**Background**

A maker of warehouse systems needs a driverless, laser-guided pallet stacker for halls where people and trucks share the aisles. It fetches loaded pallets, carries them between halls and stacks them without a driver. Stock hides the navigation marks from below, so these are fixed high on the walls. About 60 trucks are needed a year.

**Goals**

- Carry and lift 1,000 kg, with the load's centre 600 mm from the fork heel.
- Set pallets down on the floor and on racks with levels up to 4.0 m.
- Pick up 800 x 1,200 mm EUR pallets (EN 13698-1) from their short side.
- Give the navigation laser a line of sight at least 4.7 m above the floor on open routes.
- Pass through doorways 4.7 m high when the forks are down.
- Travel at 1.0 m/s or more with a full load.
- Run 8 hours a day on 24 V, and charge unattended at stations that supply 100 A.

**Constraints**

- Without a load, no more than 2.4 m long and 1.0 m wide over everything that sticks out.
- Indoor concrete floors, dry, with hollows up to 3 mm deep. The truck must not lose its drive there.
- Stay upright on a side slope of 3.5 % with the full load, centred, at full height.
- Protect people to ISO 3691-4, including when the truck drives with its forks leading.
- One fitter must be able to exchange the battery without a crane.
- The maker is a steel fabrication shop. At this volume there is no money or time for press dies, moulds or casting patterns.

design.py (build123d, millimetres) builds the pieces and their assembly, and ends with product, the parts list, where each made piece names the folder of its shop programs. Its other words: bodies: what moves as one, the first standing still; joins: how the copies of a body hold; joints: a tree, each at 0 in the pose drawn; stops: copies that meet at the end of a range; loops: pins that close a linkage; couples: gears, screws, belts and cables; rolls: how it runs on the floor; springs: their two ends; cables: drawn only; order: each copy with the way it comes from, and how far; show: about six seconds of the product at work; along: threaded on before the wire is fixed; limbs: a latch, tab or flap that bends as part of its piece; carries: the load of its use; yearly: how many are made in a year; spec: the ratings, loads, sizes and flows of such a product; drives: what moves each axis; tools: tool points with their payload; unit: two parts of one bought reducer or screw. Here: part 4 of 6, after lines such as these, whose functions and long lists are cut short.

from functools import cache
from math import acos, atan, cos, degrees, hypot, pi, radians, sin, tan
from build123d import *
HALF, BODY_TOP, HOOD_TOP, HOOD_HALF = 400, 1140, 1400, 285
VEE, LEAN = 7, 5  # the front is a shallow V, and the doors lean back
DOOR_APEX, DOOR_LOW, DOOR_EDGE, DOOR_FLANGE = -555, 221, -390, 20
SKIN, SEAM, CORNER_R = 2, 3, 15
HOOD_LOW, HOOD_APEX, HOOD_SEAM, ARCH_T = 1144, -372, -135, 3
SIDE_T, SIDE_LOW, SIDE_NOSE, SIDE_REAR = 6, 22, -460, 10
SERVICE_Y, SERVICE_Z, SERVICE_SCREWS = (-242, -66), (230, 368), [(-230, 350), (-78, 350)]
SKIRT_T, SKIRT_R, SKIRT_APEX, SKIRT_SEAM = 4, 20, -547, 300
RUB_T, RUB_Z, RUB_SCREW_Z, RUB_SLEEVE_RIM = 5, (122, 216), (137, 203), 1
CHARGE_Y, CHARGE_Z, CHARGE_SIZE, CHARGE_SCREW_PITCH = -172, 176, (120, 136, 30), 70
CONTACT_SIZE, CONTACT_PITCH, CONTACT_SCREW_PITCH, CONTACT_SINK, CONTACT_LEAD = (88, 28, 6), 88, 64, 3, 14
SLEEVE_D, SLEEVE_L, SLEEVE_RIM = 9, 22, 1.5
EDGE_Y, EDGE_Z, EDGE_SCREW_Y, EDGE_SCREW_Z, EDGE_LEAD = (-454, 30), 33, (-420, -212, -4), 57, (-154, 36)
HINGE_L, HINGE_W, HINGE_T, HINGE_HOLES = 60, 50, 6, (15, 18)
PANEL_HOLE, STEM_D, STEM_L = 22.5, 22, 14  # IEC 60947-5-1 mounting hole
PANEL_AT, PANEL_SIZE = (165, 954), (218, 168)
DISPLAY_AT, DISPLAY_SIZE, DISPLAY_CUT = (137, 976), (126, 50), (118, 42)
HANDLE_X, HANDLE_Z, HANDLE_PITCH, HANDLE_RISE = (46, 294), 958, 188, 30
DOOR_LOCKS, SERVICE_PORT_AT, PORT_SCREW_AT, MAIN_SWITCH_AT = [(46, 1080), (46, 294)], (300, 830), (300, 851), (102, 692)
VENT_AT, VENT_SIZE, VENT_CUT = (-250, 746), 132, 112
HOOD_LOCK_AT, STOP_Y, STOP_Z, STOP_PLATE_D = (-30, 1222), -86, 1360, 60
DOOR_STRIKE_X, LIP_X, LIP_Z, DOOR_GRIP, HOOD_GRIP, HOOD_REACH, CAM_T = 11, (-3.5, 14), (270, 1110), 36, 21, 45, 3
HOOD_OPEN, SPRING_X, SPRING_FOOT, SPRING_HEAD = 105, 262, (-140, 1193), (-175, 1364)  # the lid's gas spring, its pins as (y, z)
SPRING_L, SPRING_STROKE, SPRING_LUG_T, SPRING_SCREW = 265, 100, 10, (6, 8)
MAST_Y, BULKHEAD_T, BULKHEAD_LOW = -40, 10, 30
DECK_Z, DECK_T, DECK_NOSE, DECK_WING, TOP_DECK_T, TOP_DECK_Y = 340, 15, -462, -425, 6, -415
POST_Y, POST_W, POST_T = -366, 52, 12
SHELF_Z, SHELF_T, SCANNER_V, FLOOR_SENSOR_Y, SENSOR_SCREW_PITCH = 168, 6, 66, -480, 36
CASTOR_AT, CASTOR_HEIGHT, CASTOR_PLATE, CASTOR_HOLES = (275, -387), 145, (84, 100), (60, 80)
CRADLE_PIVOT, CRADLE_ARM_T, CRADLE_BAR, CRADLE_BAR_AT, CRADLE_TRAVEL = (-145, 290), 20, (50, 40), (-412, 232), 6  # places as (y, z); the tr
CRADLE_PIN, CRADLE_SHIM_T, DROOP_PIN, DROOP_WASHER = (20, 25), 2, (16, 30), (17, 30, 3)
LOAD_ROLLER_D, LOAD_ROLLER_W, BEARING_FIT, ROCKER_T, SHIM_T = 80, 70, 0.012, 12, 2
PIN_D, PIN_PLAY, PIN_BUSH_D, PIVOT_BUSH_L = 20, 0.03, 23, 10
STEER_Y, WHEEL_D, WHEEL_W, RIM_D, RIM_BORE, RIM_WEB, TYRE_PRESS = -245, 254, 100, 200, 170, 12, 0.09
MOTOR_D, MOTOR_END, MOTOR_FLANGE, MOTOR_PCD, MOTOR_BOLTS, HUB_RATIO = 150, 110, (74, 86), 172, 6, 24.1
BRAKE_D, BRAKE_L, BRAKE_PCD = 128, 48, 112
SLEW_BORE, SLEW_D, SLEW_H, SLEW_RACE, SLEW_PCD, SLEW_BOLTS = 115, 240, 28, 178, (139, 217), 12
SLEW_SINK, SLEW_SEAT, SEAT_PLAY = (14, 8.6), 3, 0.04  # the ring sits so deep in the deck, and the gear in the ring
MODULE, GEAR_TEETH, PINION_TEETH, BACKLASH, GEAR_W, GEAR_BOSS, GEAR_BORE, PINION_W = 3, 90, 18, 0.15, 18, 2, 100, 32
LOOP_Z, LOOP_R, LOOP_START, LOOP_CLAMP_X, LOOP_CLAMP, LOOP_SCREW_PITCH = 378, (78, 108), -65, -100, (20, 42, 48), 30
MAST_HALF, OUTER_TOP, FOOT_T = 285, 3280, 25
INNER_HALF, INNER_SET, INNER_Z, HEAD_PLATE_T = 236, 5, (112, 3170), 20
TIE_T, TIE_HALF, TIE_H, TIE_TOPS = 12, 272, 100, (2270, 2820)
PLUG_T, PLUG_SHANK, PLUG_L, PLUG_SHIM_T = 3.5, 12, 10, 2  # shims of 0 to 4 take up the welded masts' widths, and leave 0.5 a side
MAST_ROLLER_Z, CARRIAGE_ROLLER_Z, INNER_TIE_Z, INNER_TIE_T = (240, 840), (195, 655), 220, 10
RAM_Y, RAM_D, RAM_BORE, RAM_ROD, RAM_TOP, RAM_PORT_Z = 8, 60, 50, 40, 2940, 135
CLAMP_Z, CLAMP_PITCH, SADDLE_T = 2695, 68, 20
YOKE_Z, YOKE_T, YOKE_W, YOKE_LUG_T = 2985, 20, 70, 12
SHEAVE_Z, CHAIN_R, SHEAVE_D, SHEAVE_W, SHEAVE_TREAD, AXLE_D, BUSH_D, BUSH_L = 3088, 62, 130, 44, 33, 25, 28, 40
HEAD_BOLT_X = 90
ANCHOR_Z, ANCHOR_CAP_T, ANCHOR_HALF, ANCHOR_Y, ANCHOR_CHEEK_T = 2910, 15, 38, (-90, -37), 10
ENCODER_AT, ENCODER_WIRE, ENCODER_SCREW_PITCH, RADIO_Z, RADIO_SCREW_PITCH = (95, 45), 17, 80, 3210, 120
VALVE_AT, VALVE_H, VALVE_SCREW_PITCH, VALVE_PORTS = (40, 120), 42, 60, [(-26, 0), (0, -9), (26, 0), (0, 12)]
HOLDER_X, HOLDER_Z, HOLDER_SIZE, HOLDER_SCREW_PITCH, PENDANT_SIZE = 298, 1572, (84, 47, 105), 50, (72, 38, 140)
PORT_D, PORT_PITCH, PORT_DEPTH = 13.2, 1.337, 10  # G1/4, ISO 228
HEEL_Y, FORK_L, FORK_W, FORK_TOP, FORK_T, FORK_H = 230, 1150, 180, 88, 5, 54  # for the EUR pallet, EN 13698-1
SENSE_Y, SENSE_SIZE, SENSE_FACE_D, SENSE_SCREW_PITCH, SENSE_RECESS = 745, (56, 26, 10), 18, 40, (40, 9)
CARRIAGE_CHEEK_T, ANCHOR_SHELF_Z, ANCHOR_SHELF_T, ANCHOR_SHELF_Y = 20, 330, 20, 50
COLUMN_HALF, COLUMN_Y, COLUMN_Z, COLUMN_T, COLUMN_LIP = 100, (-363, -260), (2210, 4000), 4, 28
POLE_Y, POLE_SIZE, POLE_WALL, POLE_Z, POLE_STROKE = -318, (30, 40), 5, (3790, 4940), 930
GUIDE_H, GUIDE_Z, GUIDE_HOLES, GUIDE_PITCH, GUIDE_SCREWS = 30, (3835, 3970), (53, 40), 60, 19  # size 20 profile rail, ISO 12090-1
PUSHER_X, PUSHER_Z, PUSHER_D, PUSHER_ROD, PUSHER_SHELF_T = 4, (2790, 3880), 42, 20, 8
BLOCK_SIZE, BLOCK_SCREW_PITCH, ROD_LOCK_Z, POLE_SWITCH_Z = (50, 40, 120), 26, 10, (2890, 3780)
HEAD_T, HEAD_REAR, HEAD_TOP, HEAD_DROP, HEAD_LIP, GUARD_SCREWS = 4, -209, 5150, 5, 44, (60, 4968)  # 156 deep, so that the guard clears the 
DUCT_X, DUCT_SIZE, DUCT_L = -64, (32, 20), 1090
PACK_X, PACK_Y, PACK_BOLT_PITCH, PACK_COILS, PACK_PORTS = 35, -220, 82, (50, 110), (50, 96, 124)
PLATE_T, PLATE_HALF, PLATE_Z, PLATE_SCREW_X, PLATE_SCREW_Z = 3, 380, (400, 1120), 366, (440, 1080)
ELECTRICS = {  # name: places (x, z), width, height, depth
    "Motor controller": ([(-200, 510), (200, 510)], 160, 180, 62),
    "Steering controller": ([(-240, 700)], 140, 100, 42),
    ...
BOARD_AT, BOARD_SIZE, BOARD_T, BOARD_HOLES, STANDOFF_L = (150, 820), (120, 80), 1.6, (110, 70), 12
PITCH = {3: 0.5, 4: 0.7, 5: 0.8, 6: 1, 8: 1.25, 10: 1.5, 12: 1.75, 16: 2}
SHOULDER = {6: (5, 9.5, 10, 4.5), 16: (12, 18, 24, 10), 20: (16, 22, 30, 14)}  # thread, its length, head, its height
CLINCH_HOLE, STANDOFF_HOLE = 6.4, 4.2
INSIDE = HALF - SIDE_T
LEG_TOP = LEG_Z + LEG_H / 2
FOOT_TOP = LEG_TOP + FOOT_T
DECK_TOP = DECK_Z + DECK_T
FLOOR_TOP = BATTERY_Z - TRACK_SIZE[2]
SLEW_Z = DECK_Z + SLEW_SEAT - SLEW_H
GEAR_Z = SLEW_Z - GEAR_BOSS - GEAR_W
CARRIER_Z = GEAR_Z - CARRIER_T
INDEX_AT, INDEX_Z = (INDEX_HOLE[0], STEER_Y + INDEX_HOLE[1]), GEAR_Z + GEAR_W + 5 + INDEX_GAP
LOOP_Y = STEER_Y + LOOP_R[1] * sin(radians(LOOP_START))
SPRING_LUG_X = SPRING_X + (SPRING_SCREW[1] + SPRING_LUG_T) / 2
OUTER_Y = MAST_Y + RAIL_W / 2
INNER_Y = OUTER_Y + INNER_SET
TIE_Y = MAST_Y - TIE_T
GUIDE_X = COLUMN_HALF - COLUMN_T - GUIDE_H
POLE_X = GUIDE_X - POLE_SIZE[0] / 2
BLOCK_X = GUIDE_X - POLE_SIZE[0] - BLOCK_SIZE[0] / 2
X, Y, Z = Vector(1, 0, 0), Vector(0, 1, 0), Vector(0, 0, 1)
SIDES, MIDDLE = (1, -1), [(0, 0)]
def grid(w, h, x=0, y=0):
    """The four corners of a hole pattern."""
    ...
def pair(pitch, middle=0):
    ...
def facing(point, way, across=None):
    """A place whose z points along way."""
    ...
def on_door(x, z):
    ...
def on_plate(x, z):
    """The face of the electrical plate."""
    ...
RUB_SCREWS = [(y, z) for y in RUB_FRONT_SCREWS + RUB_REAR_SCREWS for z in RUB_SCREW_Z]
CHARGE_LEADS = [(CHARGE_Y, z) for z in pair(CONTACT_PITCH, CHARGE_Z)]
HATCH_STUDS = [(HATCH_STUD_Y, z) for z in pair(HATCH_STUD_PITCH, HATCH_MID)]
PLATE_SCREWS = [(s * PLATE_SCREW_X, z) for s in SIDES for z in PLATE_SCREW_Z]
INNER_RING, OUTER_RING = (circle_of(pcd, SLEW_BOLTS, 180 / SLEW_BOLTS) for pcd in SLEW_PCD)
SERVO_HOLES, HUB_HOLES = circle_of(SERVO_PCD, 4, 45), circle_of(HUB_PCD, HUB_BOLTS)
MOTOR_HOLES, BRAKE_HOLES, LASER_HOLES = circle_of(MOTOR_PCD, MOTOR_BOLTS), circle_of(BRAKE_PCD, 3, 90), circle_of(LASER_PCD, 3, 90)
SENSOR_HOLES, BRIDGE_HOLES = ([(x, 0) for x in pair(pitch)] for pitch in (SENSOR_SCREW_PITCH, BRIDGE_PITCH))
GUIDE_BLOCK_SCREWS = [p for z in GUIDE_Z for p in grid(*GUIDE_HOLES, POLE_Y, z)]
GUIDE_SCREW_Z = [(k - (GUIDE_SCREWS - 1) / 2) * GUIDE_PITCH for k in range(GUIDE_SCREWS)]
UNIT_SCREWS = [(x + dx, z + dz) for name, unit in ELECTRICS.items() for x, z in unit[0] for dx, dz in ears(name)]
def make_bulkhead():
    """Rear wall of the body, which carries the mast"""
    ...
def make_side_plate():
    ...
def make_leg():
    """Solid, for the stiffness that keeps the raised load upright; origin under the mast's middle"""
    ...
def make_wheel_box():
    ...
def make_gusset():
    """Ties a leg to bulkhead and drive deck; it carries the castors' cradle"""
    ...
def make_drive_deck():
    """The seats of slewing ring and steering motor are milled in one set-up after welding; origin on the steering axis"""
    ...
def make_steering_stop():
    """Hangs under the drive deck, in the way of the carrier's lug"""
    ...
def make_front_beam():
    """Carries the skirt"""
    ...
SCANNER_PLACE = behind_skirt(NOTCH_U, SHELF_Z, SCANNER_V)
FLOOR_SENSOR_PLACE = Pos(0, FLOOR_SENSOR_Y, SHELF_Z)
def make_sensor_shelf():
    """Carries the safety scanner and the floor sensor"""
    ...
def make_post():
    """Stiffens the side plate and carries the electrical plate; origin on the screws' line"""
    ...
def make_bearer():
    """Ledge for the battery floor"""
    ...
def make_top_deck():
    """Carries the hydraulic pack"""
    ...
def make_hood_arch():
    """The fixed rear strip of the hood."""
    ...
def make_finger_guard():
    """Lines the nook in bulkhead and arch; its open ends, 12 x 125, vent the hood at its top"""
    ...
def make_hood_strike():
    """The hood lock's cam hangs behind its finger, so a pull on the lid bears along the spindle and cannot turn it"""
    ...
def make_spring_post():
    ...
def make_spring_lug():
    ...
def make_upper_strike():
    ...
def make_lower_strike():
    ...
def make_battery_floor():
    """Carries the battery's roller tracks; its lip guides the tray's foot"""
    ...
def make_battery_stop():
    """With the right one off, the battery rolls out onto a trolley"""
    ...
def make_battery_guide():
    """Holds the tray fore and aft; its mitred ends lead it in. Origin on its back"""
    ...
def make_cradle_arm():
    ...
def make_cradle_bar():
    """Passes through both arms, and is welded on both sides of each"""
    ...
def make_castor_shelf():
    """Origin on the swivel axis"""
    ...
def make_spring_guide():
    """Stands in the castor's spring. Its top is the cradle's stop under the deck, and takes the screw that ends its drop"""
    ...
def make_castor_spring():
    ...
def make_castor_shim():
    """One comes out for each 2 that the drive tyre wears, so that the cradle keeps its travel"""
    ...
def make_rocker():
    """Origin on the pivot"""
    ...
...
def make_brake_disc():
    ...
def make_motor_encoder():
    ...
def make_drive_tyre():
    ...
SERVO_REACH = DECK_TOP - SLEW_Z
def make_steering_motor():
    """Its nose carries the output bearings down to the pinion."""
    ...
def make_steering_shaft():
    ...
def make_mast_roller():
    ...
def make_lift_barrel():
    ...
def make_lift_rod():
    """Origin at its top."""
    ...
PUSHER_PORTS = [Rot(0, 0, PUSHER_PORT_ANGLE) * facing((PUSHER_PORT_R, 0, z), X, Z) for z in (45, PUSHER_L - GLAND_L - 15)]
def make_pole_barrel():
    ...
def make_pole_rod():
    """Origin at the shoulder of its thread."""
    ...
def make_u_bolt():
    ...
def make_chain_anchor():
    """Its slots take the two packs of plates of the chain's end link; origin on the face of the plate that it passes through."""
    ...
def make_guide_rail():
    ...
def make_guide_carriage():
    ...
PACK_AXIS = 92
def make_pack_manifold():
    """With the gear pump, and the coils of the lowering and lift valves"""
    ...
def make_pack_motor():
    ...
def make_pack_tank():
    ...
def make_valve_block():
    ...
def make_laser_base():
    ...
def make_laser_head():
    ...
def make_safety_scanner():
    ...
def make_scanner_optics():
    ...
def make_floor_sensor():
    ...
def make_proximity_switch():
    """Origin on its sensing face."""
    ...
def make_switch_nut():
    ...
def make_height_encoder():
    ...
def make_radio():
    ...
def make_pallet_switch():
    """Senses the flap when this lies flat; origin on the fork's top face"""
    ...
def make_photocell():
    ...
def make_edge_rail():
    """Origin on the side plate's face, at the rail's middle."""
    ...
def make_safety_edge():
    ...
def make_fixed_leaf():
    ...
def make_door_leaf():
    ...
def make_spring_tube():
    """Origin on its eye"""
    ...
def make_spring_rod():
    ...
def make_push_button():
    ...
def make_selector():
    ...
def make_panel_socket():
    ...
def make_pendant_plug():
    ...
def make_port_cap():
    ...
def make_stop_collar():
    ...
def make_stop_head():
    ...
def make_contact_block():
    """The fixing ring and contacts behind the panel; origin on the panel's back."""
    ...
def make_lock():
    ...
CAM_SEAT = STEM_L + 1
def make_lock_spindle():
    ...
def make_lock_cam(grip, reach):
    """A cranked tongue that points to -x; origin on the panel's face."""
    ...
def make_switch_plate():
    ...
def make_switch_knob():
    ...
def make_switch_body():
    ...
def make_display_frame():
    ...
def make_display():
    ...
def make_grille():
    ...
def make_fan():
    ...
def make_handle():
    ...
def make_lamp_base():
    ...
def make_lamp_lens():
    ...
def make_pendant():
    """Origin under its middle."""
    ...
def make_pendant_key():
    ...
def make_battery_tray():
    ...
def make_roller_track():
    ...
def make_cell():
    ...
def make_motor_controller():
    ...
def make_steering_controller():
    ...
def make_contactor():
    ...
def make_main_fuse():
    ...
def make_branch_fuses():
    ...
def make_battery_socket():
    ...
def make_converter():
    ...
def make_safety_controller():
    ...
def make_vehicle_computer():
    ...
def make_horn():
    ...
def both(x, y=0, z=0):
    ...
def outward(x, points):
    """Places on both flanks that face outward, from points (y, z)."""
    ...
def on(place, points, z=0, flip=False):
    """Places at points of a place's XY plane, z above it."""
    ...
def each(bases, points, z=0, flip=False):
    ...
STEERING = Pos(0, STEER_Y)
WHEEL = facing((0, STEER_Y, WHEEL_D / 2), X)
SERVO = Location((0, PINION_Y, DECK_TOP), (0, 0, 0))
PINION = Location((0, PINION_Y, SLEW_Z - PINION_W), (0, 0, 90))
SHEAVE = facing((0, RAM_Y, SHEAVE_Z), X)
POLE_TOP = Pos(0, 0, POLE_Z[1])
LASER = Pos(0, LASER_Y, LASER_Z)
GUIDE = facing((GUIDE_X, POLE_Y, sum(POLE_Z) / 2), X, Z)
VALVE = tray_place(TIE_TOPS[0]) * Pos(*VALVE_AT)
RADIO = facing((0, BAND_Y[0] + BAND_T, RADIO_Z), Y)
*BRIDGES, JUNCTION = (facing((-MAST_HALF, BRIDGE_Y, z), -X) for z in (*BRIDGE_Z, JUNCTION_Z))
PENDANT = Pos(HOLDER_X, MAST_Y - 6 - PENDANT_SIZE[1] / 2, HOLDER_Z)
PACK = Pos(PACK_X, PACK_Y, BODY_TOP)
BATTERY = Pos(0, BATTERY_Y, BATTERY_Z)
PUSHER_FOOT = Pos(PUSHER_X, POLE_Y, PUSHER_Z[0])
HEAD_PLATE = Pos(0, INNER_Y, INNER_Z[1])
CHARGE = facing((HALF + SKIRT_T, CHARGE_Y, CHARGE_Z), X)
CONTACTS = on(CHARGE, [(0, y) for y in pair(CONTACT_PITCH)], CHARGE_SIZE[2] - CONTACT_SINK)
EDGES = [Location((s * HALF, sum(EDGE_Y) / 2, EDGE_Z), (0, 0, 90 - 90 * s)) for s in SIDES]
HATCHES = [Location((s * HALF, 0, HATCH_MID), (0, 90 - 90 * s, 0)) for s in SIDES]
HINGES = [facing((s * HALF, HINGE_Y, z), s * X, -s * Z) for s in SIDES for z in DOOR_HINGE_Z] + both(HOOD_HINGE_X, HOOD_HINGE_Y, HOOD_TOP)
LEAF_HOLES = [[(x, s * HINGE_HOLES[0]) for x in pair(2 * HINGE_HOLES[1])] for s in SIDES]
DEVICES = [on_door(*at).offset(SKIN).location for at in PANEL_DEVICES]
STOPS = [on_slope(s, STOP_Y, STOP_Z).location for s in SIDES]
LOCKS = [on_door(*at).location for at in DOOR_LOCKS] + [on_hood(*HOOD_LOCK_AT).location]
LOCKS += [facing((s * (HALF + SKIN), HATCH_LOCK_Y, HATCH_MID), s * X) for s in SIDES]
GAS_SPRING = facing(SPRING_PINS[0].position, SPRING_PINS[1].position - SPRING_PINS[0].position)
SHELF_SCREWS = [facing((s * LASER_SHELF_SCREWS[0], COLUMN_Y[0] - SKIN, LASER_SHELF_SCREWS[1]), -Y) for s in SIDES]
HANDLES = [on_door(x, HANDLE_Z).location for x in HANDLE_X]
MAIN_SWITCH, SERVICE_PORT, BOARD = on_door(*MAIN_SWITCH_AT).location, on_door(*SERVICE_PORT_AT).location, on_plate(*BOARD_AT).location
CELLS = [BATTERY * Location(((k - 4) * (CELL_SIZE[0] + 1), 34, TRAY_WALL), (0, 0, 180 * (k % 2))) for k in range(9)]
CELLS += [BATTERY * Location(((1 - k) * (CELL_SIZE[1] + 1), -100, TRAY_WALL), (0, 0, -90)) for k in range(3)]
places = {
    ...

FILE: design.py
    "Guide carriage": [facing((GUIDE_X, POLE_Y, z), X, Z) for z in GUIDE_Z],

    "Guide screw": [facing((COLUMN_HALF, y, z), X) for y, z in GUIDE_BLOCK_SCREWS],
    "Rail screw": on(GUIDE, [(x, 0) for x in GUIDE_SCREW_Z], 9),
    "Head screw": on(POLE_TOP * Pos(BLOCK_X, POLE_Y), BLOCK_HOLES, HEAD_T),
    "Guard screw": [facing((s * GUARD_SCREWS[0], HEAD_REAR, GUARD_SCREWS[1]), Y) for s in SIDES],
    "Shelf screw": SHELF_SCREWS,
    "Laser screw": on(LASER, LASER_HOLES, -HEAD_T, True),
    "Pack bolt": on(PACK, [(0, y) for y in pair(PACK_BOLT_PITCH)], -TOP_DECK_T, True),
    "Cell": CELLS,
    "Plate screw": [on_plate(*at).location for at in PLATE_SCREWS],
    "Unit screw": [on_plate(*at).offset(4).location for at in UNIT_SCREWS],
    "Standoff": on(BOARD, grid(*BOARD_HOLES), -PLATE_T),
    "Board screw": on(BOARD, grid(*BOARD_HOLES), STANDOFF_L - PLATE_T + BOARD_T),
    **{name: [on_plate(*at).location for at in unit[0]] for name, unit in ELECTRICS.items()},
    "Front rubbing plate": both(HALF + SKIRT_T + RUB_T / 2),
    "Rear rubbing plate": both(HALF + SKIRT_T + RUB_T / 2),
    "Rubbing sleeve": outward(HALF + SKIRT_T, RUB_SCREWS),
    "Rubbing screw": outward(HALF + SKIRT_T + RUB_T + RUB_SLEEVE_RIM, RUB_SCREWS),
    "Edge rail": EDGES,
    "Safety edge": EDGES,
    "Edge screw": outward(HALF + 3, [(y, EDGE_SCREW_Z) for y in EDGE_SCREW_Y]),
    "Charging contact": CONTACTS,
    "Contact screw": each(CONTACTS, CONTACT_HOLES, CONTACT_SIZE[2] - 0.08),
    "Sleeve": on(CHARGE, [(x, 0) for x in pair(CHARGE_SCREW_PITCH)]),
    "Lead grommet": [facing((INSIDE, y, z), X) for y, z in CHARGE_LEADS],
    "Block screw": on(CHARGE, [(x, 0) for x in pair(CHARGE_SCREW_PITCH)], SLEEVE_L + SLEEVE_RIM),
    "Service hatch": both(HALF + SKIN / 2),
    "Service screw": outward(HALF + SKIN, SERVICE_SCREWS),
    "Battery hatch": HATCHES,
    "Hatch stud": [p * Rot(180, 0, 0) for p in outward(HALF + SKIN, HATCH_STUDS)],
    "Hatch nut": [p * Rot(180, 0, 0) for p in outward(INSIDE, HATCH_STUDS)],
    "Lock": LOCKS,
    "Lock spindle": LOCKS,
    "Lock nut": each(LOCKS, MIDDLE, -SKIN, True),
    "Door cam": LOCKS[:2],
    "Hatch cam": LOCKS[3:],
    "Cam screw": each(LOCKS, MIDDLE, -CAM_SEAT - CAM_T, True),
    "Fixed leaf": HINGES,
    "Door leaf": HINGES,
    "Fixed leaf screw": each(HINGES, LEAF_HOLES[0], HINGE_T),
    "Door leaf screw": each(HINGES, LEAF_HOLES[1], HINGE_T),
    "Clinch nut": each(HINGES, LEAF_HOLES[1], -SKIN, True) + each(HINGES[4:], LEAF_HOLES[0], -ARCH_T, True) + each(SHELF_SCREWS, MIDDLE, -2 * HEAD_T, True)
    + each([on_plate(*at).location for at in UNIT_SCREWS], MIDDLE, -PLATE_T, True),
    "Push button": DEVICES[3:],
    "Panel socket": [DEVICES[2], SERVICE_PORT],
    "Contact block": each(DEVICES, MIDDLE, -2 * SKIN) + on(SERVICE_PORT, MIDDLE, -SKIN) + each(STOPS, MIDDLE, -ARCH_T),
    "Stop collar": STOPS,
    "Stop head": STOPS,
    "Handle": HANDLES,
    "Handle screw": each(HANDLES, [(0, y) for y in pair(HANDLE_PITCH)], -SKIN, True),
}

if __name__ == "__main__":
    assembly = Compound(children=[
        Pos(0, MAST_Y) * make_bulkhead(),  # Bulkhead-1
        *[p * make_side_plate() for p in places["Side plate"]],  # Side plate
        *[p * make_leg() for p in places["Leg"]],  # Leg
        *[p * make_wheel_box() for p in places["Wheel box"]],  # Wheel box
        *[p * make_gusset() for p in places["Gusset"]],  # Gusset
        STEERING * Pos(0, 0, DECK_Z) * make_drive_deck(),  # Drive deck-1
        Pos() * make_front_beam(),  # Front beam-1
        Pos(0, 0, SHELF_Z) * make_sensor_shelf(),  # Sensor shelf-1
        Pos(0, 0, DECK_Z) * make_gear_guard(),  # Gear guard-1
        *[p * make_steering_stop() for p in places["Steering stop"]],  # Steering stop
        *[p * make_post() for p in places["Post"]],  # Post
        *[p * make_bearer() for p in places["Bearer"]],  # Bearer
        Pos(0, 0, BODY_TOP - TOP_DECK_T) * make_top_deck(),  # Top deck-1
        Pos() * make_hood_arch(),  # Hood arch-1
        Pos() * make_finger_guard(),  # Finger guard-1
        Pos(HOOD_LOCK_AT[0]) * make_hood_strike(),  # Hood strike-1
        Pos(SPRING_LUG_X, *SPRING_FOOT) * make_spring_post(),  # Spring post-1
        Pos(SPRING_LUG_X, *SPRING_HEAD) * make_spring_lug(),  # Spring lug-1
        Pos(DOOR_STRIKE_X) * make_upper_strike(),  # Upper strike-1
        Pos(DOOR_STRIKE_X) * make_lower_strike(),  # Lower strike-1
        Pos(0, 0, FLOOR_TOP) * make_battery_floor(),  # Battery floor-1
        *[p * make_battery_stop() for p in places["Battery stop"]],  # Battery stop
        *[p * make_battery_guide() for p in places["Battery guide"]],  # Battery guide
        *[p * make_cradle_arm() for p in places["Cradle arm"]],  # Cradle arm
        Pos(0, *CRADLE_BAR_AT) * make_cradle_bar(),  # Cradle bar-1
        *[p * make_castor_shelf() for p in places["Castor shelf"]],  # Castor shelf
        *[p * make_spring_guide() for p in places["Spring guide"]],  # Spring guide
        *[p * make_castor_spring() for p in places["Castor spring"]],  # Castor spring
        *[p * make_castor_shim() for p in places["Castor shim"]],  # Castor shim
        *[p * make_rocker() for p in places["Rocker"]],  # Rocker
        *[p * make_roller_pin() for p in places["Roller pin"]],  # Roller pin
        *[p * make_pivot_pin() for p in places["Pivot pin"]],  # Pivot pin
        *[p * make_leg_cap() for p in places["Leg cap"]],  # Leg cap
        *[p * make_nose_bar() for p in places["Nose bar"]],  # Nose bar
        STEERING * Pos(0, 0, GEAR_Z) * make_ring_gear(),  # Ring gear-1
        PINION * make_pinion(),  # Pinion-1
        STEERING * Pos(0, 0, CARRIER_Z) * make_carrier_plate(),  # Carrier plate-1
        WHEEL * Pos(0, 0, MOTOR_FLANGE[1]) * make_carrier_cheek(),  # Carrier cheek-1
        WHEEL * make_wheel_rim(),  # Wheel rim-1
        WHEEL * Pos(0, 0, -WHEEL_W / 2) * make_wheel_web(),  # Wheel web-1
        Location((MAST_HALF, OUTER_Y, 0), (0, 0, 90)) * make_right_outer_rail(),  # Right outer rail-1
        Location((-MAST_HALF, OUTER_Y, 0), (0, 0, -90)) * make_left_outer_rail(),  # Left outer rail-1
        Pos(0, 0, LEG_TOP) * make_foot_plate(),  # Foot plate-1
        *[p * make_mast_lug() for p in places["Mast lug"]],  # Mast lug
        Pos(0, MAST_Y, TIE_TOPS[0]) * make_lower_tie(),  # Lower tie-1
        Pos(0, MAST_Y, TIE_TOPS[1]) * make_upper_tie(),  # Upper tie-1
        Pos(0, RAM_Y, CLAMP_Z) * make_saddle(),  # Saddle-1
        *[p * make_anchor_cheek() for p in places["Anchor cheek"]],  # Anchor cheek
        Pos(0, 0, ANCHOR_Z) * make_anchor_cap(),  # Anchor cap-1
        *[p * make_right_arm() for p in places["Right arm"]],  # Right arm
        *[p * make_left_arm() for p in places["Left arm"]],  # Left arm
        *[p * make_bracket_floor() for p in places["Bracket floor"]],  # Bracket floor
        Pos() * make_top_band(),  # Top band-1
        Pos() * make_column(),  # Column-1
        Pos(0, COLUMN_Y[0]) * make_column_cover(),  # Column cover-1
        PUSHER_FOOT * make_cylinder_shelf(),  # Cylinder shelf-1
        Pos(HOLDER_X, MAST_Y, HOLDER_Z) * make_pendant_holder(),  # Pendant holder-1
        Location((INNER_HALF, INNER_Y, 0), (0, 0, 90)) * make_right_inner_rail(),  # Right inner rail-1
        Location((-INNER_HALF, INNER_Y, 0), (0, 0, -90)) * make_left_inner_rail(),  # Left inner rail-1
        HEAD_PLATE * make_head_plate(),  # Head plate-1
        Pos(0, MAST_Y + INNER_SET, INNER_TIE_Z) * make_inner_tie(),  # Inner tie-1
        *[p * make_yoke_lug() for p in places["Yoke lug"]],  # Yoke lug
        Pos(0, RAM_Y, YOKE_Z) * make_yoke_base(),  # Yoke base-1
        SHEAVE * make_sheave_axle(),  # Sheave axle-1
        SHEAVE * make_chain_sheave(),  # Chain sheave-1
        *[p * make_cable_pulley() for p in places["Cable pulley"]],  # Cable pulley
        *[p * make_stub_axle() for p in places["Stub axle"]],  # Stub axle
        *[p * make_thrust_plug() for p in places["Thrust plug"]],  # Thrust plug
        Pos(0, HEEL_Y) * make_apron(),  # Apron-1
        *[p * make_side_bar() for p in places["Side bar"]],  # Side bar
        *[p * make_carriage_cheek() for p in places["Carriage cheek"]],  # Carriage cheek
        Pos(0, 0, ANCHOR_SHELF_Z) * make_anchor_shelf(),  # Anchor shelf-1
        *[p * make_fork() for p in places["Fork"]],  # Fork
        *[p * make_fork_rib() for p in places["Fork rib"]],  # Fork rib
        *[p * make_pallet_flap() for p in places["Pallet flap"]],  # Pallet flap
        Pos(POLE_X, POLE_Y, sum(POLE_Z) / 2) * make_pole(),  # Pole-1
        POLE_TOP * Pos(BLOCK_X, POLE_Y) * make_rod_block(),  # Rod block-1
        POLE_TOP * make_head_bracket(),  # Head bracket-1
        POLE_TOP * make_head_guard(),  # Head guard-1
        LASER * make_laser_shelf(),  # Laser shelf-1
        POLE_TOP * Pos(DUCT_X, POLE_Y) * make_cable_duct(),  # Cable duct-1
        Pos() * make_right_door(),  # Right door-1
        Pos() * make_left_door(),  # Left door-1
        Location((0, DOOR_APEX + DOOR_FLANGE, DOOR_LOW), (-LEAN, 0, 0)) * make_door_lip(),  # Door lip-1
        on_door(*PANEL_AT).location * make_display_panel(),  # Display panel-1
        Pos() * make_hood_band(),  # Hood band-1
        Pos(0, 0, HOOD_TOP) * make_hood_top(),  # Hood top-1
        *[p * make_battery_hatch() for p in places["Battery hatch"]],  # Battery hatch
        *[p * make_service_hatch() for p in places["Service hatch"]],  # Service hatch
        Pos() * make_front_skirt(),  # Front skirt-1
        Pos() * make_right_skirt(),  # Right skirt-1
        Pos() * make_left_skirt(),  # Left skirt-1
        *[p * make_front_rubbing_plate() for p in places["Front rubbing plate"]],  # Front rubbing plate
        *[p * make_rear_rubbing_plate() for p in places["Rear rubbing plate"]],  # Rear rubbing plate
        CHARGE * make_charging_block(),  # Charging block-1
        *[p * make_charging_contact() for p in places["Charging contact"]],  # Charging contact
        Pos(0, POST_Y) * make_electrical_plate(),  # Electrical plate-1
        BOARD * Pos(0, 0, STANDOFF_L - PLATE_T) * make_output_board(),  # Output board-1
        *[p * make_load_roller() for p in places["Load roller"]],  # Load roller
        *[p * make_ring(PIN_D, 28.6, 14) for p in places["Bearing inner ring"]],  # Bearing inner ring
        *[p * make_ring(29.2, 47, 14) for p in places["Bearing outer ring"]],  # Bearing outer ring
        *[p * make_ring(PIN_D + 0.1, 28, SHIM_T) for p in places["Roller shim"]],  # Roller shim
        *[p * make_ring(PIN_D, PIN_BUSH_D, PIVOT_BUSH_L) for p in places["Pivot bush"]],  # Pivot bush
        *[p * make_spring_pin_pin() for p in places["Cross pin"]],  # Cross pin
        *[p * make_nose_plate() for p in places["Nose plate"]],  # Nose plate
        *[p * make_leg_nose() for p in places["Leg nose"]],  # Leg nose
        *[p * make_ring(CRADLE_PIN[0], PIN_BUSH_D, CRADLE_ARM_T) for p in places["Cradle bush"]],  # Cradle bush
        *[p * make_ring(CRADLE_PIN[0] + 0.1, 28, CRADLE_SHIM_T) for p in places["Cradle shim"]],  # Cradle shim
        *[p * make_shoulder_screw(*CRADLE_PIN) for p in places["Cradle screw"]],  # Cradle screw
        *[p * make_shoulder_screw(*DROOP_PIN) for p in places["Droop screw"]],  # Droop screw
        *[p * make_ring(*DROOP_WASHER) for p in places["Droop washer"]],  # Droop washer
        *[p * make_castor_plate() for p in places["Castor plate"]],  # Castor plate
        *[p * make_castor_fork() for p in places["Castor fork"]],  # Castor fork
        *[p * make_castor_wheel() for p in places["Castor wheel"]],  # Castor wheel
        STEERING * Pos(0, 0, SLEW_Z) * make_slewing_outer_ring(),  # Slewing outer ring-1
        STEERING * Pos(0, 0, SLEW_Z) * make_slewing_inner_ring(),  # Slewing inner ring-1
        WHEEL * make_traction_stator(),  # Traction stator-1
        WHEEL * make_traction_rotor(),  # Traction rotor-1
        WHEEL * make_hub_ring(),  # Hub ring-1
        WHEEL * make_hub_carrier(),  # Hub carrier-1
        WHEEL * Pos(0, 0, MOTOR_END) * make_brake_body(),  # Brake body-1
        WHEEL * Pos(0, 0, MOTOR_END) * make_brake_disc(),  # Brake disc-1
        WHEEL * Pos(0, 0, MOTOR_END + BRAKE_L) * make_motor_encoder(),  # Motor encoder-1
        WHEEL * make_drive_tyre(),  # Drive tyre-1
        SERVO * make_steering_motor(),  # Steering motor-1
        SERVO * Rot(0, 0, 90) * make_steering_shaft(),  # Steering shaft-1
        PINION * Pos(0, 0, PINION_W / 2) * make_key(),  # Key-1
        PINION * Rot(180, 0, 0) * make_ring(6.4, 30, 1.5),  # Pinion washer-1
        *[p * make_mast_roller() for p in places["Mast roller"]],  # Mast roller
        *[p * make_circlip(33, 4, 1.5) for p in places["Roller circlip"]],  # Roller circlip
        *[p * make_circlip(23.9, 3, 1.2) for p in places["Axle circlip"]],  # Axle circlip
        SHEAVE * Pos(0, 0, -BUSH_L / 2) * make_ring(AXLE_D, BUSH_D, BUSH_L),  # Sheave bush-1
        Pos(0, RAM_Y, FOOT_TOP) * make_lift_barrel(),  # Lift barrel-1
        Pos(0, RAM_Y, YOKE_Z) * make_lift_rod(),  # Lift rod-1
        PUSHER_FOOT * make_pole_barrel(),  # Pole barrel-1
        POLE_TOP * Pos(PUSHER_X, POLE_Y, -BLOCK_SIZE[2]) * make_pole_rod(),  # Pole rod-1
        Pos(0, RAM_Y, CLAMP_Z) * make_u_bolt(),  # U bolt-1
        *[p * make_chain_anchor() for p in places["Chain anchor"]],  # Chain anchor
        GUIDE * make_guide_rail(),  # Guide rail-1
        *[p * make_guide_carriage() for p in places["Guide carriage"]],  # Guide carriage
        PACK * make_pack_manifold(),  # Pack manifold-1
        PACK * facing((40, 0, PACK_AXIS), X) * make_pack_motor(),  # Pack motor-1
        PACK * facing((-40, 0, PACK_AXIS), -X, -Y) * make_pack_tank(),  # Pack tank-1
        VALVE * make_valve_block(),  # Valve block-1
        *[p * make_hose_fitting() for p in places["Hose fitting"]],  # Hose fitting
        *[p * make_banjo_fitting() for p in places["Banjo fitting"]],  # Banjo fitting
        LASER * make_laser_base(),  # Laser base-1
        LASER * make_laser_head(),  # Laser head-1
        SCANNER_PLACE * make_safety_scanner(),  # Safety scanner-1
        SCANNER_PLACE * make_scanner_optics(),  # Scanner optics-1
        FLOOR_SENSOR_PLACE * make_floor_sensor(),  # Floor sensor-1
        *[p * make_proximity_switch() for p in places["Proximity switch"]],  # Proximity switch
        *[p * make_switch_nut() for p in places["Switch nut"]],  # Switch nut
        Pos(*ENCODER_AT, FOOT_TOP) * make_height_encoder(),  # Height encoder-1
        RADIO * make_radio(),  # Radio-1
        *[p * make_pallet_switch() for p in places["Pallet switch"]],  # Pallet switch
        *[p * make_photocell() for p in places["Photocell"]],  # Photocell
        *[p * make_edge_rail() for p in places["Edge rail"]],  # Edge rail
        *[p * make_safety_edge() for p in places["Safety edge"]],  # Safety edge
        *[p * make_fixed_leaf() for p in places["Fixed leaf"]],  # Fixed leaf
        *[p * make_door_leaf() for p in places["Door leaf"]],  # Door leaf
        DEVICES[0] * make_selector(),  # Selector-1
        DEVICES[1] * make_push_button(),  # Reset button-1
        *[p * make_push_button() for p in places["Push button"]],  # Push button
        *[p * make_panel_socket() for p in places["Panel socket"]],  # Panel socket
        DEVICES[2] * make_pendant_plug(),  # Pendant plug-1
        SERVICE_PORT * make_port_cap(),  # Port cap-1
        on_door(*PORT_SCREW_AT).location * make_button_screw(5, 8),  # Port screw-1
        on_door(*PORT_SCREW_AT).offset(-SKIN).location * Rot(180, 0, 0) * make_nut(5),  # Port nut-1
        *[p * make_stop_collar() for p in places["Stop collar"]],  # Stop collar
        *[p * make_stop_head() for p in places["Stop head"]],  # Stop head
        *[p * make_contact_block() for p in places["Contact block"]],  # Contact block
        *[p * make_lock() for p in places["Lock"]],  # Lock
        *[p * make_lock_spindle() for p in places["Lock spindle"]],  # Lock spindle
        *[p * make_ring(STEM_D, 30, 7) for p in places["Lock nut"]],  # Lock nut
        *[p * make_lock_cam(DOOR_GRIP, 38) for p in places["Door cam"]],  # Door cam
        LOCKS[2] * Rot(0, 0, 90) * make_lock_cam(HOOD_GRIP, HOOD_REACH),  # Hood cam-1
        *[p * make_lock_cam(SKIN + SIDE_T + 0.5, 27) for p in places["Hatch cam"]],  # Hatch cam
        MAIN_SWITCH * make_switch_plate(),  # Switch plate-1
        MAIN_SWITCH * make_switch_knob(),  # Switch knob-1
        MAIN_SWITCH * Pos(0, 0, -SKIN) * make_switch_body(),  # Switch body-1
        on_door(*DISPLAY_AT).offset(SKIN).location * make_display_frame(),  # Display frame-1
        on_door(*DISPLAY_AT).offset(SKIN).location * make_display(),  # Display-1
        on_door(*VENT_AT).location * make_grille(),  # Grille-1
        on_door(*VENT_AT).location * make_fan(),  # Fan-1
        *[p * make_handle() for p in places["Handle"]],  # Handle
        *[p * make_lamp_base() for p in places["Lamp base"]],  # Lamp base
        *[p * make_lamp_lens() for p in places["Lamp lens"]],  # Lamp lens
        *[p * make_ring(STEM_D, 30, 7) for p in places["Lamp nut"]],  # Lamp nut
        PENDANT * make_pendant(),  # Pendant-1
        *[p * make_pendant_key() for p in places["Pendant key"]],  # Pendant key
        BATTERY * make_battery_tray(),  # Battery tray-1
        *[p * make_roller_track() for p in places["Roller track"]],  # Roller track
        *[p * make_cell() for p in places["Cell"]],  # Cell
        *[p * make_motor_controller() for p in places["Motor controller"]],  # Motor controller
        *[p * make_steering_controller() for p in places["Steering controller"]],  # Steering controller
        *[p * make_contactor() for p in places["Contactor"]],  # Contactor
        *[p * make_main_fuse() for p in places["Main fuse"]],  # Main fuse
        *[p * make_branch_fuses() for p in places["Branch fuses"]],  # Branch fuses
        *[p * make_battery_socket() for p in places["Battery socket"]],  # Battery socket
        *[p * make_converter() for p in places["Converter"]],  # Converter
        *[p * make_safety_controller() for p in places["Safety controller"]],  # Safety controller
        *[p * make_vehicle_computer() for p in places["Vehicle computer"]],  # Vehicle computer
        *[p * make_horn() for p in places["Horn"]],  # Horn
        *[p * make_sleeve(SLEEVE_L, SLEEVE_RIM) for p in places["Sleeve"]],  # Sleeve
        *[p * make_sleeve(RUB_T, RUB_SLEEVE_RIM) for p in places["Rubbing sleeve"]],  # Rubbing sleeve
        *[p * make_ring(13, 19, PLUG_SHIM_T) for p in places["Thrust shim"]],  # Thrust shim
        GAS_SPRING * make_spring_tube(),  # Spring tube-1
        GAS_SPRING * make_spring_rod(),  # Spring rod-1
        *[p * make_shoulder_screw(*SPRING_SCREW) for p in places["Spring screw"]],  # Spring screw
        *[p * make_cable_clamp() for p in places["Cable clamp"]],  # Cable clamp
        *[p * make_gland(16, 19, 25, 8) for p in places["Fork gland"]],  # Fork gland
        POLE_TOP * Pos(DUCT_X, POLE_Y, HEAD_T) * make_gland(12, 15, 22, 7),  # Laser gland-1
        POLE_TOP * Pos(DUCT_X, POLE_Y, -DUCT_L) * make_duct_bush(),  # Duct bush-1
        *[p * make_grommet(BULKHEAD_T) for p in places["Wall grommet"]],  # Wall grommet
        *[p * make_grommet(DECK_T) for p in places["Deck grommet"]],  # Deck grommet
        STEERING * Pos(0, 0, SLEW_Z + SLEW_SEAT) * make_entry_grommet(),  # Entry grommet-1
        Pos(LOOP_CLAMP_X, LOOP_Y, DECK_TOP) * make_loop_clamp(),  # Loop clamp-1
        *[p * make_hose_bridge() for p in places["Hose bridge"]],  # Hose bridge
        JUNCTION * make_junction_box(),  # Junction box-1
        *[p * make_lead_grommet() for p in places["Lead grommet"]],  # Lead grommet
        *[p * make_ring(10.5, 30, 2.5) for p in places["Skirt washer"]],  # Skirt washer
        *[p * make_clinch_nut() for p in places["Clinch nut"]],  # Clinch nut
        *[p * make_stud() for p in places["Hatch stud"]],  # Hatch stud

        *[p * make_ring(3, STANDOFF_HOLE, STANDOFF_L) for p in places["Standoff"]],  # Standoff
        *[p * make_pan_screw() for p in places["Board screw"]],  # Board screw
        *[p * make_set_screw() for p in places["Axle set screw"]],  # Axle set screw
        POLE_TOP * facing((PUSHER_X, POLE_Y - 26, ROD_LOCK_Z - BLOCK_SIZE[2]), -Y) * make_set_screw(),  # Rod set screw-1
        *[p * make_nut(5) for p in places["Hatch nut"]],  # Hatch nut
        *[p * make_nut(8) for p in places["Clamp nut"]],  # Clamp nut
        *[p * make_nut(16) for p in places["Anchor nut"]],  # Anchor nut
        *[p * make_hexagon_bolt(16, 30) for p in places["Mast bolt"]],  # Mast bolt
        *[p * make_hexagon_bolt(10, 25) for p in places["Wheel bolt"]],  # Wheel bolt
        *[p * make_hexagon_bolt(10, 20) for p in places["Pack bolt"]],  # Pack bolt
        *[p * make_hexagon_bolt(10, 45) for p in places["Keeper bolt"]],  # Keeper bolt
        HEAD_PLATE * Pos(HEAD_BOLT_X, 0, HEAD_PLATE_T) * make_hexagon_bolt(12, 80),  # Head plate bolt-1
        *[p * make_cap_screw(8, 65) for p in places["Floor screw"]],  # Floor screw
        *[p * make_cap_screw(8, 30) for p in places["Castor screw"]],  # Castor screw
        *[p * make_cap_screw(6, 8) for p in places["Track screw"]],  # Track screw
        *[p * make_cap_screw(6, 60) for p in places["Loop screw"]],  # Loop screw
        *[p * make_cap_screw(6, 16) for p in places["Sensor screw"]],  # Sensor screw
        *[p * make_cap_screw(8, 30) for p in places["Slewing screw"]],  # Slewing screw
        *[p * make_cap_screw(8, 55) for p in places["Gear screw"]],  # Gear screw
        *[p * make_cap_screw(8, 30) for p in places["Motor screw"]],  # Motor screw
        *[p * make_cap_screw(6, 55) for p in places["Brake screw"]],  # Brake screw
        *[p * make_cap_screw(6, 20) for p in places["Steering motor screw"]],  # Steering motor screw
        facing((0, RAM_Y, LEG_TOP), -Z) * make_cap_screw(12, 45),  # Ram screw-1
        Pos(0, RAM_Y, YOKE_Z + YOKE_T) * make_cap_screw(12, 40),  # Yoke screw-1
        *[p * make_cap_screw(12, 16) for p in places["Stop screw"]],  # Stop screw
        *[p * make_cap_screw(6, 16) for p in places["Encoder screw"]],  # Encoder screw
        *[p * make_cap_screw(6, 12) for p in places["Radio screw"]],  # Radio screw
        *[p * make_cap_screw(6, 16) for p in places["Valve screw"]],  # Valve screw
        *[p * make_cap_screw(5, 16) for p in places["Rail screw"]],  # Rail screw
        facing((PUSHER_X, POLE_Y, PUSHER_Z[0] - PUSHER_SHELF_T), -Z) * make_cap_screw(10, 25),  # Pusher screw-1
        *[p * make_cap_screw(8, 16) for p in places["Head screw"]],  # Head screw
        *[p * make_cap_screw(5, 12) for p in places["Laser screw"]],  # Laser screw
        *[p * make_cap_screw(5, 10) for p in places["Unit screw"]],  # Unit screw
        Pos(*INDEX_AT, GEAR_Z + GEAR_W) * make_cap_screw(5, 8),  # Index screw-1
        *[p * make_cap_screw(6, 30) for p in places["Cable clamp screw"]],  # Cable clamp screw
        *[p * make_cap_screw(6, 35) for p in places["Block screw"]],  # Block screw
        *[p * make_cap_screw(5, 10) for p in places["Handle screw"]],  # Handle screw
        *[p * make_button_screw(10, 16) for p in places["Skirt bolt"]],  # Skirt bolt
        *[p * make_cap_screw(6, 16) for p in places["Nose screw"]],  # Nose screw
        PINION * facing((0, 0, -1.5), -Z) * make_button_screw(6, 16),  # Pinion screw-1
        *[p * make_button_screw(5, 8) for p in places["Cam screw"]],  # Cam screw
        *[p * make_button_screw(4, 6) for p in places["Cover screw"]],  # Cover screw
        *[p * make_button_screw(5, 10) for p in places["Bridge screw"]],  # Bridge screw
        *[p * make_button_screw(5, 10) for p in places["Holder screw"]],  # Holder screw
        *[p * make_button_screw(6, 12) for p in places["Guide screw"]],  # Guide screw
        *[p * make_button_screw(4, 6) for p in places["Guard screw"]],  # Guard screw
        *[p * make_button_screw(5, 10) for p in places["Shelf screw"]],  # Shelf screw
        *[p * make_button_screw(6, 10) for p in places["Plate screw"]],  # Plate screw
        *[p * make_button_screw(6, 16) for p in places["Rubbing screw"]],  # Rubbing screw
        *[p * make_button_screw(5, 10) for p in places["Edge screw"]],  # Edge screw
        *[p * make_button_screw(5, 8) for p in places["Service screw"]],  # Service screw
        *[p * make_button_screw(5, 12) for p in places["Fixed leaf screw"]],  # Fixed leaf screw
        *[p * make_button_screw(5, 12) for p in places["Door leaf screw"]],  # Door leaf screw
        *[p * make_sunk_screw(5, 12) for p in places["Fork screw"]],  # Fork screw
        *[p * make_button_screw(5, 6) for p in places["Flap screw"]],  # Flap screw
        *[p * make_sunk_screw(6, 20) for p in places["Contact screw"]],  # Contact screw
    ])


# ---------------------------------------------------------------- the product

S235, S355, DC01, C45, ALLOY, POM = "mild steel S235", "structural steel S355", "steel DC01", "steel C45", "alloy steel 42CrMo4", "acetal (POM)"
YELLOW, GREEN, RED, SILVER = "#ffe01e paint", "#6cc030 paint", "#f8401c paint", "#c4c6d4 paint"
GREY, DARK, BLACK, ZINC, BRIGHT = "#6c757c paint", "#45484c paint", "black paint", "zinc steel", "steel"

MADE = {  # material, finish
    "Bulkhead": (S355, YELLOW),
    "Side plate": (S235, YELLOW),
    "Leg": (S355, DARK),
    "Wheel box": (S355, DARK),
    "Gusset": (S355, YELLOW),
    "Drive deck": (S355, YELLOW),
    "Front beam": (S235, YELLOW),
    "Sensor shelf": (S235, YELLOW),
    "Gear guard": (S235, YELLOW),
    "Post": (S235, YELLOW),
    "Bearer": (S235, YELLOW),
    "Top deck": (S235, YELLOW),
    "Hood arch": (DC01, YELLOW),
    "Hood strike": (S235, YELLOW),
    "Spring post": (S235, YELLOW),
    "Spring lug": (S235, YELLOW),
    "Upper strike": (S235, YELLOW),
    "Lower strike": (S235, YELLOW),
    "Battery floor": (S235, BLACK),
    "Battery stop": (S235, BLACK),
    "Cradle arm": (S355, BLACK),
    "Castor shelf": (S355, BLACK),
    "Cradle bar": (S355, BLACK),
    "Castor shim": ("galvanised steel DX51D", ZINC),
    "Rocker": (S355, ZINC),
    "Roller pin": (C45, BRIGHT),
    "Pivot pin": (C45, BRIGHT),
    "Leg cap": (S355, DARK),
    "Nose bar": (S235, DARK),
    "Steering stop": (S355, YELLOW),
    "Ring gear": (ALLOY, BRIGHT),
    "Pinion": (ALLOY, BRIGHT),
    "Carrier plate": (S355, BLACK),
    "Carrier cheek": (S355, BLACK),
    "Wheel rim": (S355, BLACK),
    "Wheel web": (S355, BLACK),
    "Right outer rail": (S355, GREY),
    "Left outer rail": (S355, GREY),
    "Foot plate": (S355, GREY),
    "Mast lug": (S355, GREY),
    "Lower tie": (S355, GREY),
    "Upper tie": (S355, GREY),
    "Saddle": (S235, GREY),
    "Anchor cheek": (S355, GREY),
    "Anchor cap": (S355, GREY),
    "Right arm": (S235, GREY),
    "Left arm": (S235, GREY),
    "Bracket floor": (S235, GREY),
    "Top band": (S235, RED),
    "Column": (S235, GREY),
    "Column cover": (DC01, RED),
    "Cylinder shelf": (S235, GREY),
    "Pendant holder": (DC01, BLACK),
    "Right inner rail": (S355, GREY),
    "Left inner rail": (S355, GREY),
    "Head plate": (S355, GREY),
    "Inner tie": (S355, GREY),
    "Yoke lug": (S355, GREY),
    "Yoke base": (S355, GREY),
    "Sheave axle": (C45, BRIGHT),
    "Chain sheave": (ALLOY, "blackened steel"),
    "Cable pulley": (POM, "#3a322c plastic"),
    "Stub axle": (S355, BRIGHT),
    "Thrust plug": (POM, "white plastic"),
    "Apron": (S355, GREY),
    "Side bar": (S355, GREY),
    "Carriage cheek": (S355, GREY),
    "Anchor shelf": (S355, GREY),
    "Fork": (S355, GREY),
    "Fork rib": (S355, GREY),
    "Pole": (S235, SILVER),
    "Rod block": (S235, GREY),
    "Head bracket": (S235, GREY),
    "Head guard": (DC01, RED),
    "Laser shelf": (S235, GREY),
    "Cable duct": (S235, BLACK),
    "Right door": (DC01, SILVER),
    "Left door": (DC01, SILVER),
    "Door lip": (DC01, SILVER),
    "Display panel": (DC01, "#dcdee6 paint"),
    "Hood band": (DC01, YELLOW),
    "Hood top": (DC01, YELLOW),
    "Battery hatch": (DC01, YELLOW),
    "Service hatch": (DC01, YELLOW),
    "Front skirt": (S235, GREEN),
    "Right skirt": (S235, GREEN),
    "Left skirt": (S235, GREEN),
    "Front rubbing plate": (POM, "black plastic"),
    "Rear rubbing plate": (POM, "black plastic"),
    "Charging block": (POM, "#38c8a0 plastic"),
    "Charging contact": ("copper", "copper"),
    "Electrical plate": ("galvanised steel DX51D", ZINC),
    "Output board": ("FR4", "green"),
    "Spring guide": (S355, BLACK),
    "Castor spring": ("spring steel", BLACK),
    "Battery guide": (S235, YELLOW),
    "Finger guard": (DC01, YELLOW),
    "Pallet flap": ("spring steel", GREY),
}

STANDARD = {  # all screws and nuts are set with medium threadlocker
    "Mast bolt": "ISO4017 M16x30",
    "Wheel bolt": "ISO4017 M10x25",
    "Pack bolt": "ISO4017 M10x20",
    "Keeper bolt": "ISO4017 M10x45",
    "Head plate bolt": "ISO4017 M12x80",
    "Floor screw": "ISO4762 M8x65",
    "Track screw": "ISO4762 M6x8",
    "Loop screw": "ISO4762 M6x60",
    "Castor screw": "ISO4762 M8x30",
    "Sensor screw": "ISO4762 M6x16",
    "Slewing screw": "ISO4762 M8x30",
    "Gear screw": "ISO4762 M8x55",
    "Motor screw": "ISO4762 M8x30",
    "Brake screw": "ISO4762 M6x55",
    "Steering motor screw": "ISO4762 M6x20",
    "Ram screw": "ISO4762 M12x45",
    "Yoke screw": "ISO4762 M12x40",
    "Stop screw": "ISO4762 M12x16",
    "Encoder screw": "ISO4762 M6x16",
    "Radio screw": "ISO4762 M6x12",
    "Valve screw": "ISO4762 M6x16",
    "Rail screw": "ISO4762 M5x16",
    "Pusher screw": "ISO4762 M10x25",
    "Head screw": "ISO4762 M8x16",
    "Laser screw": "ISO4762 M5x12",
    "Unit screw": "ISO4762 M5x10",
    "Index screw": "ISO4762 M5x8",
    "Cable clamp screw": "ISO4762 M6x30",
    "Block screw": "ISO4762 M6x35",
    "Handle screw": "ISO4762 M5x10",
    "Nose screw": "ISO4762 M6x16",
    "Pinion screw": "ISO7380 M6x16",
    "Cam screw": "ISO7380 M5x8",
    "Cover screw": "ISO7380 M4x6",
    "Bridge screw": "ISO7380 M5x10",
    "Holder screw": "ISO7380 M5x10",
    "Guide screw": "ISO7380 M6x12",
    "Guard screw": "ISO7380 M4x6",
    "Shelf screw": "ISO7380 M5x10",
    "Plate screw": "ISO7380 M6x10",
    "Rubbing screw": "ISO7380 M6x16",
    "Edge screw": "ISO7380 M5x10",
    "Service screw": "ISO7380 M5x8",
    "Fixed leaf screw": "ISO7380 M5x12",
    "Door leaf screw": "ISO7380 M5x12",
    "Flap screw": "ISO7380 M5x6",
    "Port screw": "ISO7380 M5x8",
    "Fork screw": "ISO10642 M5x12",
    "Contact screw": "ISO10642 M6x20",
    "Board screw": "ISO7045 M3x6", "Axle set screw": "ISO4026 M6x20", "Hatch nut": "ISO4032 M5", "Clamp nut": "ISO4032 M8", "Anchor nut": "ISO4032 M16",
    "Clinch nut": "CLINCH M5", "Hatch stud": "STUD M5x16", "Standoff": "STANDOFF M3x12", "Rod set screw": "ISO4026 M6x20", "Port nut": "ISO4032 M5", "Droop washer": "ISO7089 M16",
}


def tapped(d, points, z0, z1, pitch=None, male=False):
    return [{"male": male, "d": d, "pitch": pitch or PITCH[d], "from": [x, y, z0], "to": [x, y, z1]} for x, y in points]


def unit(name, finish, grams, threads=(), material="steel"):
    return {"bought": name, "finish": finish, "material": material, "grams": grams, **({"threads": list(threads)} if threads else {})}


def shoulder_screw(d, length, grams):
    thread, thread_l = SHOULDER[d][:2]
    return unit(f"shoulder screw ISO 7379 {d} x {length}, M{thread}", "blackened steel", grams, tapped(thread, MIDDLE, 0, -thread_l, male=True))


def port_thread(mouth, into):
    return {"male": False, "d": PORT_D, "pitch": PORT_PITCH, "from": list(mouth), "to": list(Vector(mouth) + into * PORT_DEPTH)}


PORT_STUD = tapped(PORT_D, MIDDLE, 0, 1 - PORT_DEPTH, PORT_PITCH, True)
STEM, RING = tapped(STEM_D, MIDDLE, -STEM_L, 0, 1.5, True), tapped(STEM_D, MIDDLE, 0, -STEM_L, 1.5)
CASTOR = "twin-wheel swivel castor 100 x 35, polyurethane, 400 kg"
BUMPER = "safety bumper 84 x 60 x 70, foam on a steel back, made to size, 8.2 kohm"
SLEWING = "bolted crossed roller bearing 115 x 240 x 28, static 135 kN"
WHEEL_DRIVE = "wheel drive: 24 V 2.5 kW motor, 7.1 N m, with planetary hub reducer 24.1:1, 16 N m spring brake and safety encoder"
SERVO_UNIT = "servo gear motor 24 V 750 W, 2.39 N m, planetary gearbox 40:1 with taper rollers in a long nose (7 kN radial), absolute safety encoder"
RAM = "hydraulic cylinder 50/40 x 2250, single-acting, 180 bar, with hose-burst valve"
PUSHER = "hydraulic cylinder 32/20 x 930, double-acting, 180 bar"
GUIDE_UNIT = "profile rail 20, 1150 long, with two flanged carriages, 17.8 kN"
PACK_UNIT = "hydraulic power pack 24 V 2.5 kW, 2.3 cc gear pump, 7 l tank, filter, relief, check and proportional lowering valves"  # relief at 160 bar; with a seat valve for lifting
LASER_UNIT = "laser navigation scanner 24 V 15 W, its head on a brushless motor, 6 turns a second"
SCANNER = "safety laser scanner 24 V 8 W, 270 degrees"
EDGE = "safety edge 484 long with aluminium rail, 8.2 kohm"
HINGE = "cabinet hinge 60 x 50, die-cast zinc"
STOP = "emergency stop button 22 mm, 36 mm head, twist release, 2 NC"
LOCK = "quarter-turn lock 22 mm with its own stops and friction"
SWITCH = "rotary main switch 63 A with detents and an 88 mm plate"
DISPLAY = "text display 24 V 3 W, CAN, snap-in"
FILTER_FAN = "filter fan 24 V 4 W, snap-in"
LAMP = "amber flashing lamp 24 V 3 W"
PENDANT_UNIT = "hand pendant with eight keys, CAN"
GAS = "lid gas spring 350 N, rod 6, tube 15, 265 between its eyes, 100 stroke"
GROMMET = "rubber grommet for a 50 mm hole, 50 x 44, {} mm plate"
CELL = "sealed lead traction battery 24 V 315 Ah: twelve valve-regulated AGM cells, free of upkeep, in a steel tray"

BOUGHT = {
    "Load roller": unit("polyurethane load roller 80 x 70 on a steel core, seats 47, 600 kg", "#8a7a68 plastic", 1100),
    "Roller shim": unit("shim ring 20 x 28 x 2, steel, DIN 988", BRIGHT, 5),
    "Pivot bush": unit("wrapped bush 20 x 23 x 10, PTFE on bronze", "bronze", 8, material="phosphor bronze"),
    "Cross pin": unit("slotted spring pin ISO 8752 5 x 40, heavy duty, 17.54 kN", "oiled spring steel", 3.687, material="spring steel"),
    "Nose plate": unit(BUMPER, BLACK, 145),
    "Leg nose": unit(BUMPER, "black rubber", 70, material="foam"),
    "Cradle bush": unit("wrapped bush 20 x 23 x 20, PTFE on bronze", "bronze", 16, material="phosphor bronze"),
    "Cradle shim": unit("shim ring 20 x 28 x 2, steel, DIN 988", BRIGHT, 5),
    "Cradle screw": shoulder_screw(*CRADLE_PIN, 165),
    "Droop screw": shoulder_screw(*DROOP_PIN, 92),
    "Castor plate": unit(CASTOR, ZINC, 850, tapped(8, grid(*CASTOR_HOLES), 0, -8)),
    "Castor fork": unit(CASTOR, ZINC, 950),
    "Castor wheel": unit(CASTOR, "#8c8580 plastic", 650, material="polyurethane"),
    "Slewing outer ring": unit(SLEWING, "ground steel", 3970),
    "Slewing inner ring": unit(SLEWING, "ground steel", 2830, tapped(8, INNER_RING, 0, SLEW_H)),
    "Traction stator": unit(WHEEL_DRIVE, BLACK, 10500, tapped(8, MOTOR_HOLES, *MOTOR_FLANGE[::-1]) + tapped(6, BRAKE_HOLES, MOTOR_END, MOTOR_END - 12)),
    "Traction rotor": unit(WHEEL_DRIVE, BRIGHT, 3800),
    "Hub ring": unit(WHEEL_DRIVE, BLACK, 1650),
    "Hub carrier": unit(WHEEL_DRIVE, BRIGHT, 3400, tapped(10, HUB_HOLES, HUB_FACE, HUB_FACE + 17)),
    "Brake body": unit(WHEEL_DRIVE, ZINC, 2340),
    "Brake disc": unit(WHEEL_DRIVE, "blackened steel", 255),
    "Motor encoder": unit(WHEEL_DRIVE, "black plastic", 60, material="PA6"),
    "Drive tyre": unit("press-on antistatic polyurethane tyre 254 x 100 on a steel band, for a 200 rim, 1560 kg", "#2a2624 plastic", 4200, material="polyurethane"),
    "Steering motor": unit(SERVO_UNIT, BLACK, 5900),
    "Steering shaft": unit(SERVO_UNIT, BRIGHT, 350, tapped(6, MIDDLE, 0.5 - SERVO_REACH - PINION_W, 16.5 - SERVO_REACH - PINION_W)),
    "Key": unit("parallel key DIN 6885 A 6 x 6 x 28", BRIGHT, 8),
    "Pinion washer": unit("large or penny washer M6, 30 x 1.5, zinc steel", ZINC, 8),
    "Mast roller": unit("sealed mast roller bearing 35 x 89.4 x 20, static 40 kN", "ground steel", 780, material="bearing steel"),
    "Roller circlip": unit("shaft circlip DIN 471 35 x 1.5, groove 33 x 1.6", "blackened steel", 4, material="spring steel") | {"flexible": True},
    "Axle circlip": unit("shaft circlip DIN 471 25 x 1.2, groove 23.9 x 1.3", "blackened steel", 2, material="spring steel") | {"flexible": True},
    "Sheave bush": unit("wrapped bush 25 x 28 x 40, PTFE on bronze", "bronze", 38, material="phosphor bronze"),
    "Lift barrel": unit(RAM, BLACK, 21000, tapped(12, MIDDLE, 0, 24)),
    "Lift rod": unit(RAM, "chrome", 24000, tapped(12, MIDDLE, 0, -26)),
    "Pole barrel": unit(PUSHER, BLACK, 5600, tapped(10, MIDDLE, 0, 24) + [port_thread(port.position, -Plane(port).z_dir) for port in PUSHER_PORTS]),
    "Pole rod": unit(PUSHER, "chrome", 2700, tapped(12, MIDDLE, 0, 18, male=True)),
    "U bolt": unit("U-bolt M8 for a 60 mm tube", ZINC, 100, [{"male": True, "d": 8, "pitch": PITCH[8], "from": [x, TIE_Y - RAM_Y + 10, 0], "to": [x, TIE_Y - RAM_Y - 12, 0]} for x in pair(CLAMP_PITCH)]),
    "Chain anchor": unit("anchor bolt M16 with pin, for leaf chain LH1244", "blackened steel", 280, tapped(16, MIDDLE, 24, -45, male=True)),
    "Guide rail": unit(GUIDE_UNIT, "ground steel", 2540, material="bearing steel"),
    "Guide carriage": unit(GUIDE_UNIT, "ground steel", 400, tapped(6, grid(*GUIDE_HOLES[::-1]), GUIDE_H, GUIDE_H - 10), "bearing steel"),
    "Pack manifold": unit(PACK_UNIT, "aluminium", 6500, tapped(10, [(0, y) for y in pair(PACK_BOLT_PITCH)], 0, 18), "aluminium"),
    "Pack motor": unit(PACK_UNIT, BLACK, 11000),
    "Pack tank": unit(PACK_UNIT, "white plastic", 6600, material="HDPE"),
    "Valve block": unit("solenoid valve block 4/3, closed centre, with 25 bar reducing, flow and load-holding valves, 24 V 20 W, G1/4", "blackened steel", 1600, tapped(6, [(x, 0) for x in pair(VALVE_SCREW_PITCH)], 0, -16)
                        + [port_thread((*p, -VALVE_H), Z) for p in VALVE_PORTS]),
    "Hose fitting": unit("straight hose fitting G1/4 with crimped ferrule, zinc steel", ZINC, 45, PORT_STUD),
    "Banjo fitting": unit("banjo hose fitting G1/4 with its bolt, seals and crimped ferrule, zinc steel", ZINC, 110, PORT_STUD),
    "Laser base": unit(LASER_UNIT, "black plastic", 1100, tapped(5, LASER_HOLES, 0, 12), "aluminium"),
    "Laser head": unit(LASER_UNIT, "black plastic", 350, material="PC"),
    "Safety scanner": unit(SCANNER, YELLOW, 1050, tapped(6, SENSOR_HOLES, 0, -14), "aluminium"),
    "Scanner optics": unit(SCANNER, "black plastic", 150, material="PC"),
    "Floor sensor": unit("floor magnet sensor 24 V 1 W", "aluminium", 400, tapped(6, SENSOR_HOLES, 0, -14), "aluminium"),
    "Proximity switch": unit("inductive proximity switch M12 x 1, 4 mm range, 24 V", "nickel", 30, tapped(12, MIDDLE, 50, 0, 1, True), "brass"),
    "Switch nut": unit("lock nut M12 x 1, 17 across flats", "nickel", 4, tapped(12, MIDDLE, 0, 4, 1), "brass"),
    "Height encoder": unit("draw-wire safety encoder 5 m, 24 V, two channels", "aluminium", 800, material="aluminium"),
    "Radio": unit("WiFi client 24 V 5 W with two aerials", "black plastic", 350, material="PC"),
    "Pallet switch": unit("flat inductive proximity switch 24 V, 3 mm range", "black plastic", 70, tapped(5, SENSE_HOLES, -FORK_T, -FORK_T - SENSE_SIZE[2]), "zinc"),
    "Photocell": unit("diffuse photocell 24 V", "black plastic", 30, tapped(5, EYE_HOLES, -FORK_T, -FORK_T - 10), "zinc"),
    "Edge rail": unit(EDGE, "aluminium", 380, material="aluminium"),
    "Safety edge": unit(EDGE, "#3a3230 rubber", 190, material="rubber EPDM"),
    "Fixed leaf": unit(HINGE, BLACK, 70, material="zinc"),
    "Door leaf": unit(HINGE, BLACK, 55, material="zinc"),
    "Selector": unit("selector switch 22 mm, manual or automatic", "black plastic", 20, STEM, "PA6"),
    "Reset button": unit("push button 22 mm, blue", "#2a78d0 plastic", 15, STEM, "PA6"),
    "Push button": unit("push button 22 mm, white", "white plastic", 15, STEM, "PA6"),
    "Panel socket": unit("panel socket 22 mm, 8 poles", "nickel", 35, STEM + tapped(16, MIDDLE, 12, 3, 0.75), "brass"),
    "Pendant plug": unit("cable plug, 8 poles, screw locking M16 x 0.75", "nickel", 60, tapped(16, MIDDLE, 12, 4, 0.75, True), "brass"),
    "Port cap": unit("screw cap M16 x 0.75 for a panel socket", "nickel", 30, tapped(16, MIDDLE, 12, 4, 0.75, True), "brass"),
    "Stop collar": unit(STOP, "yellow plastic", 18, STEM, "PA6"),
    "Stop head": unit(STOP, "red plastic", 14, material="PA6"),
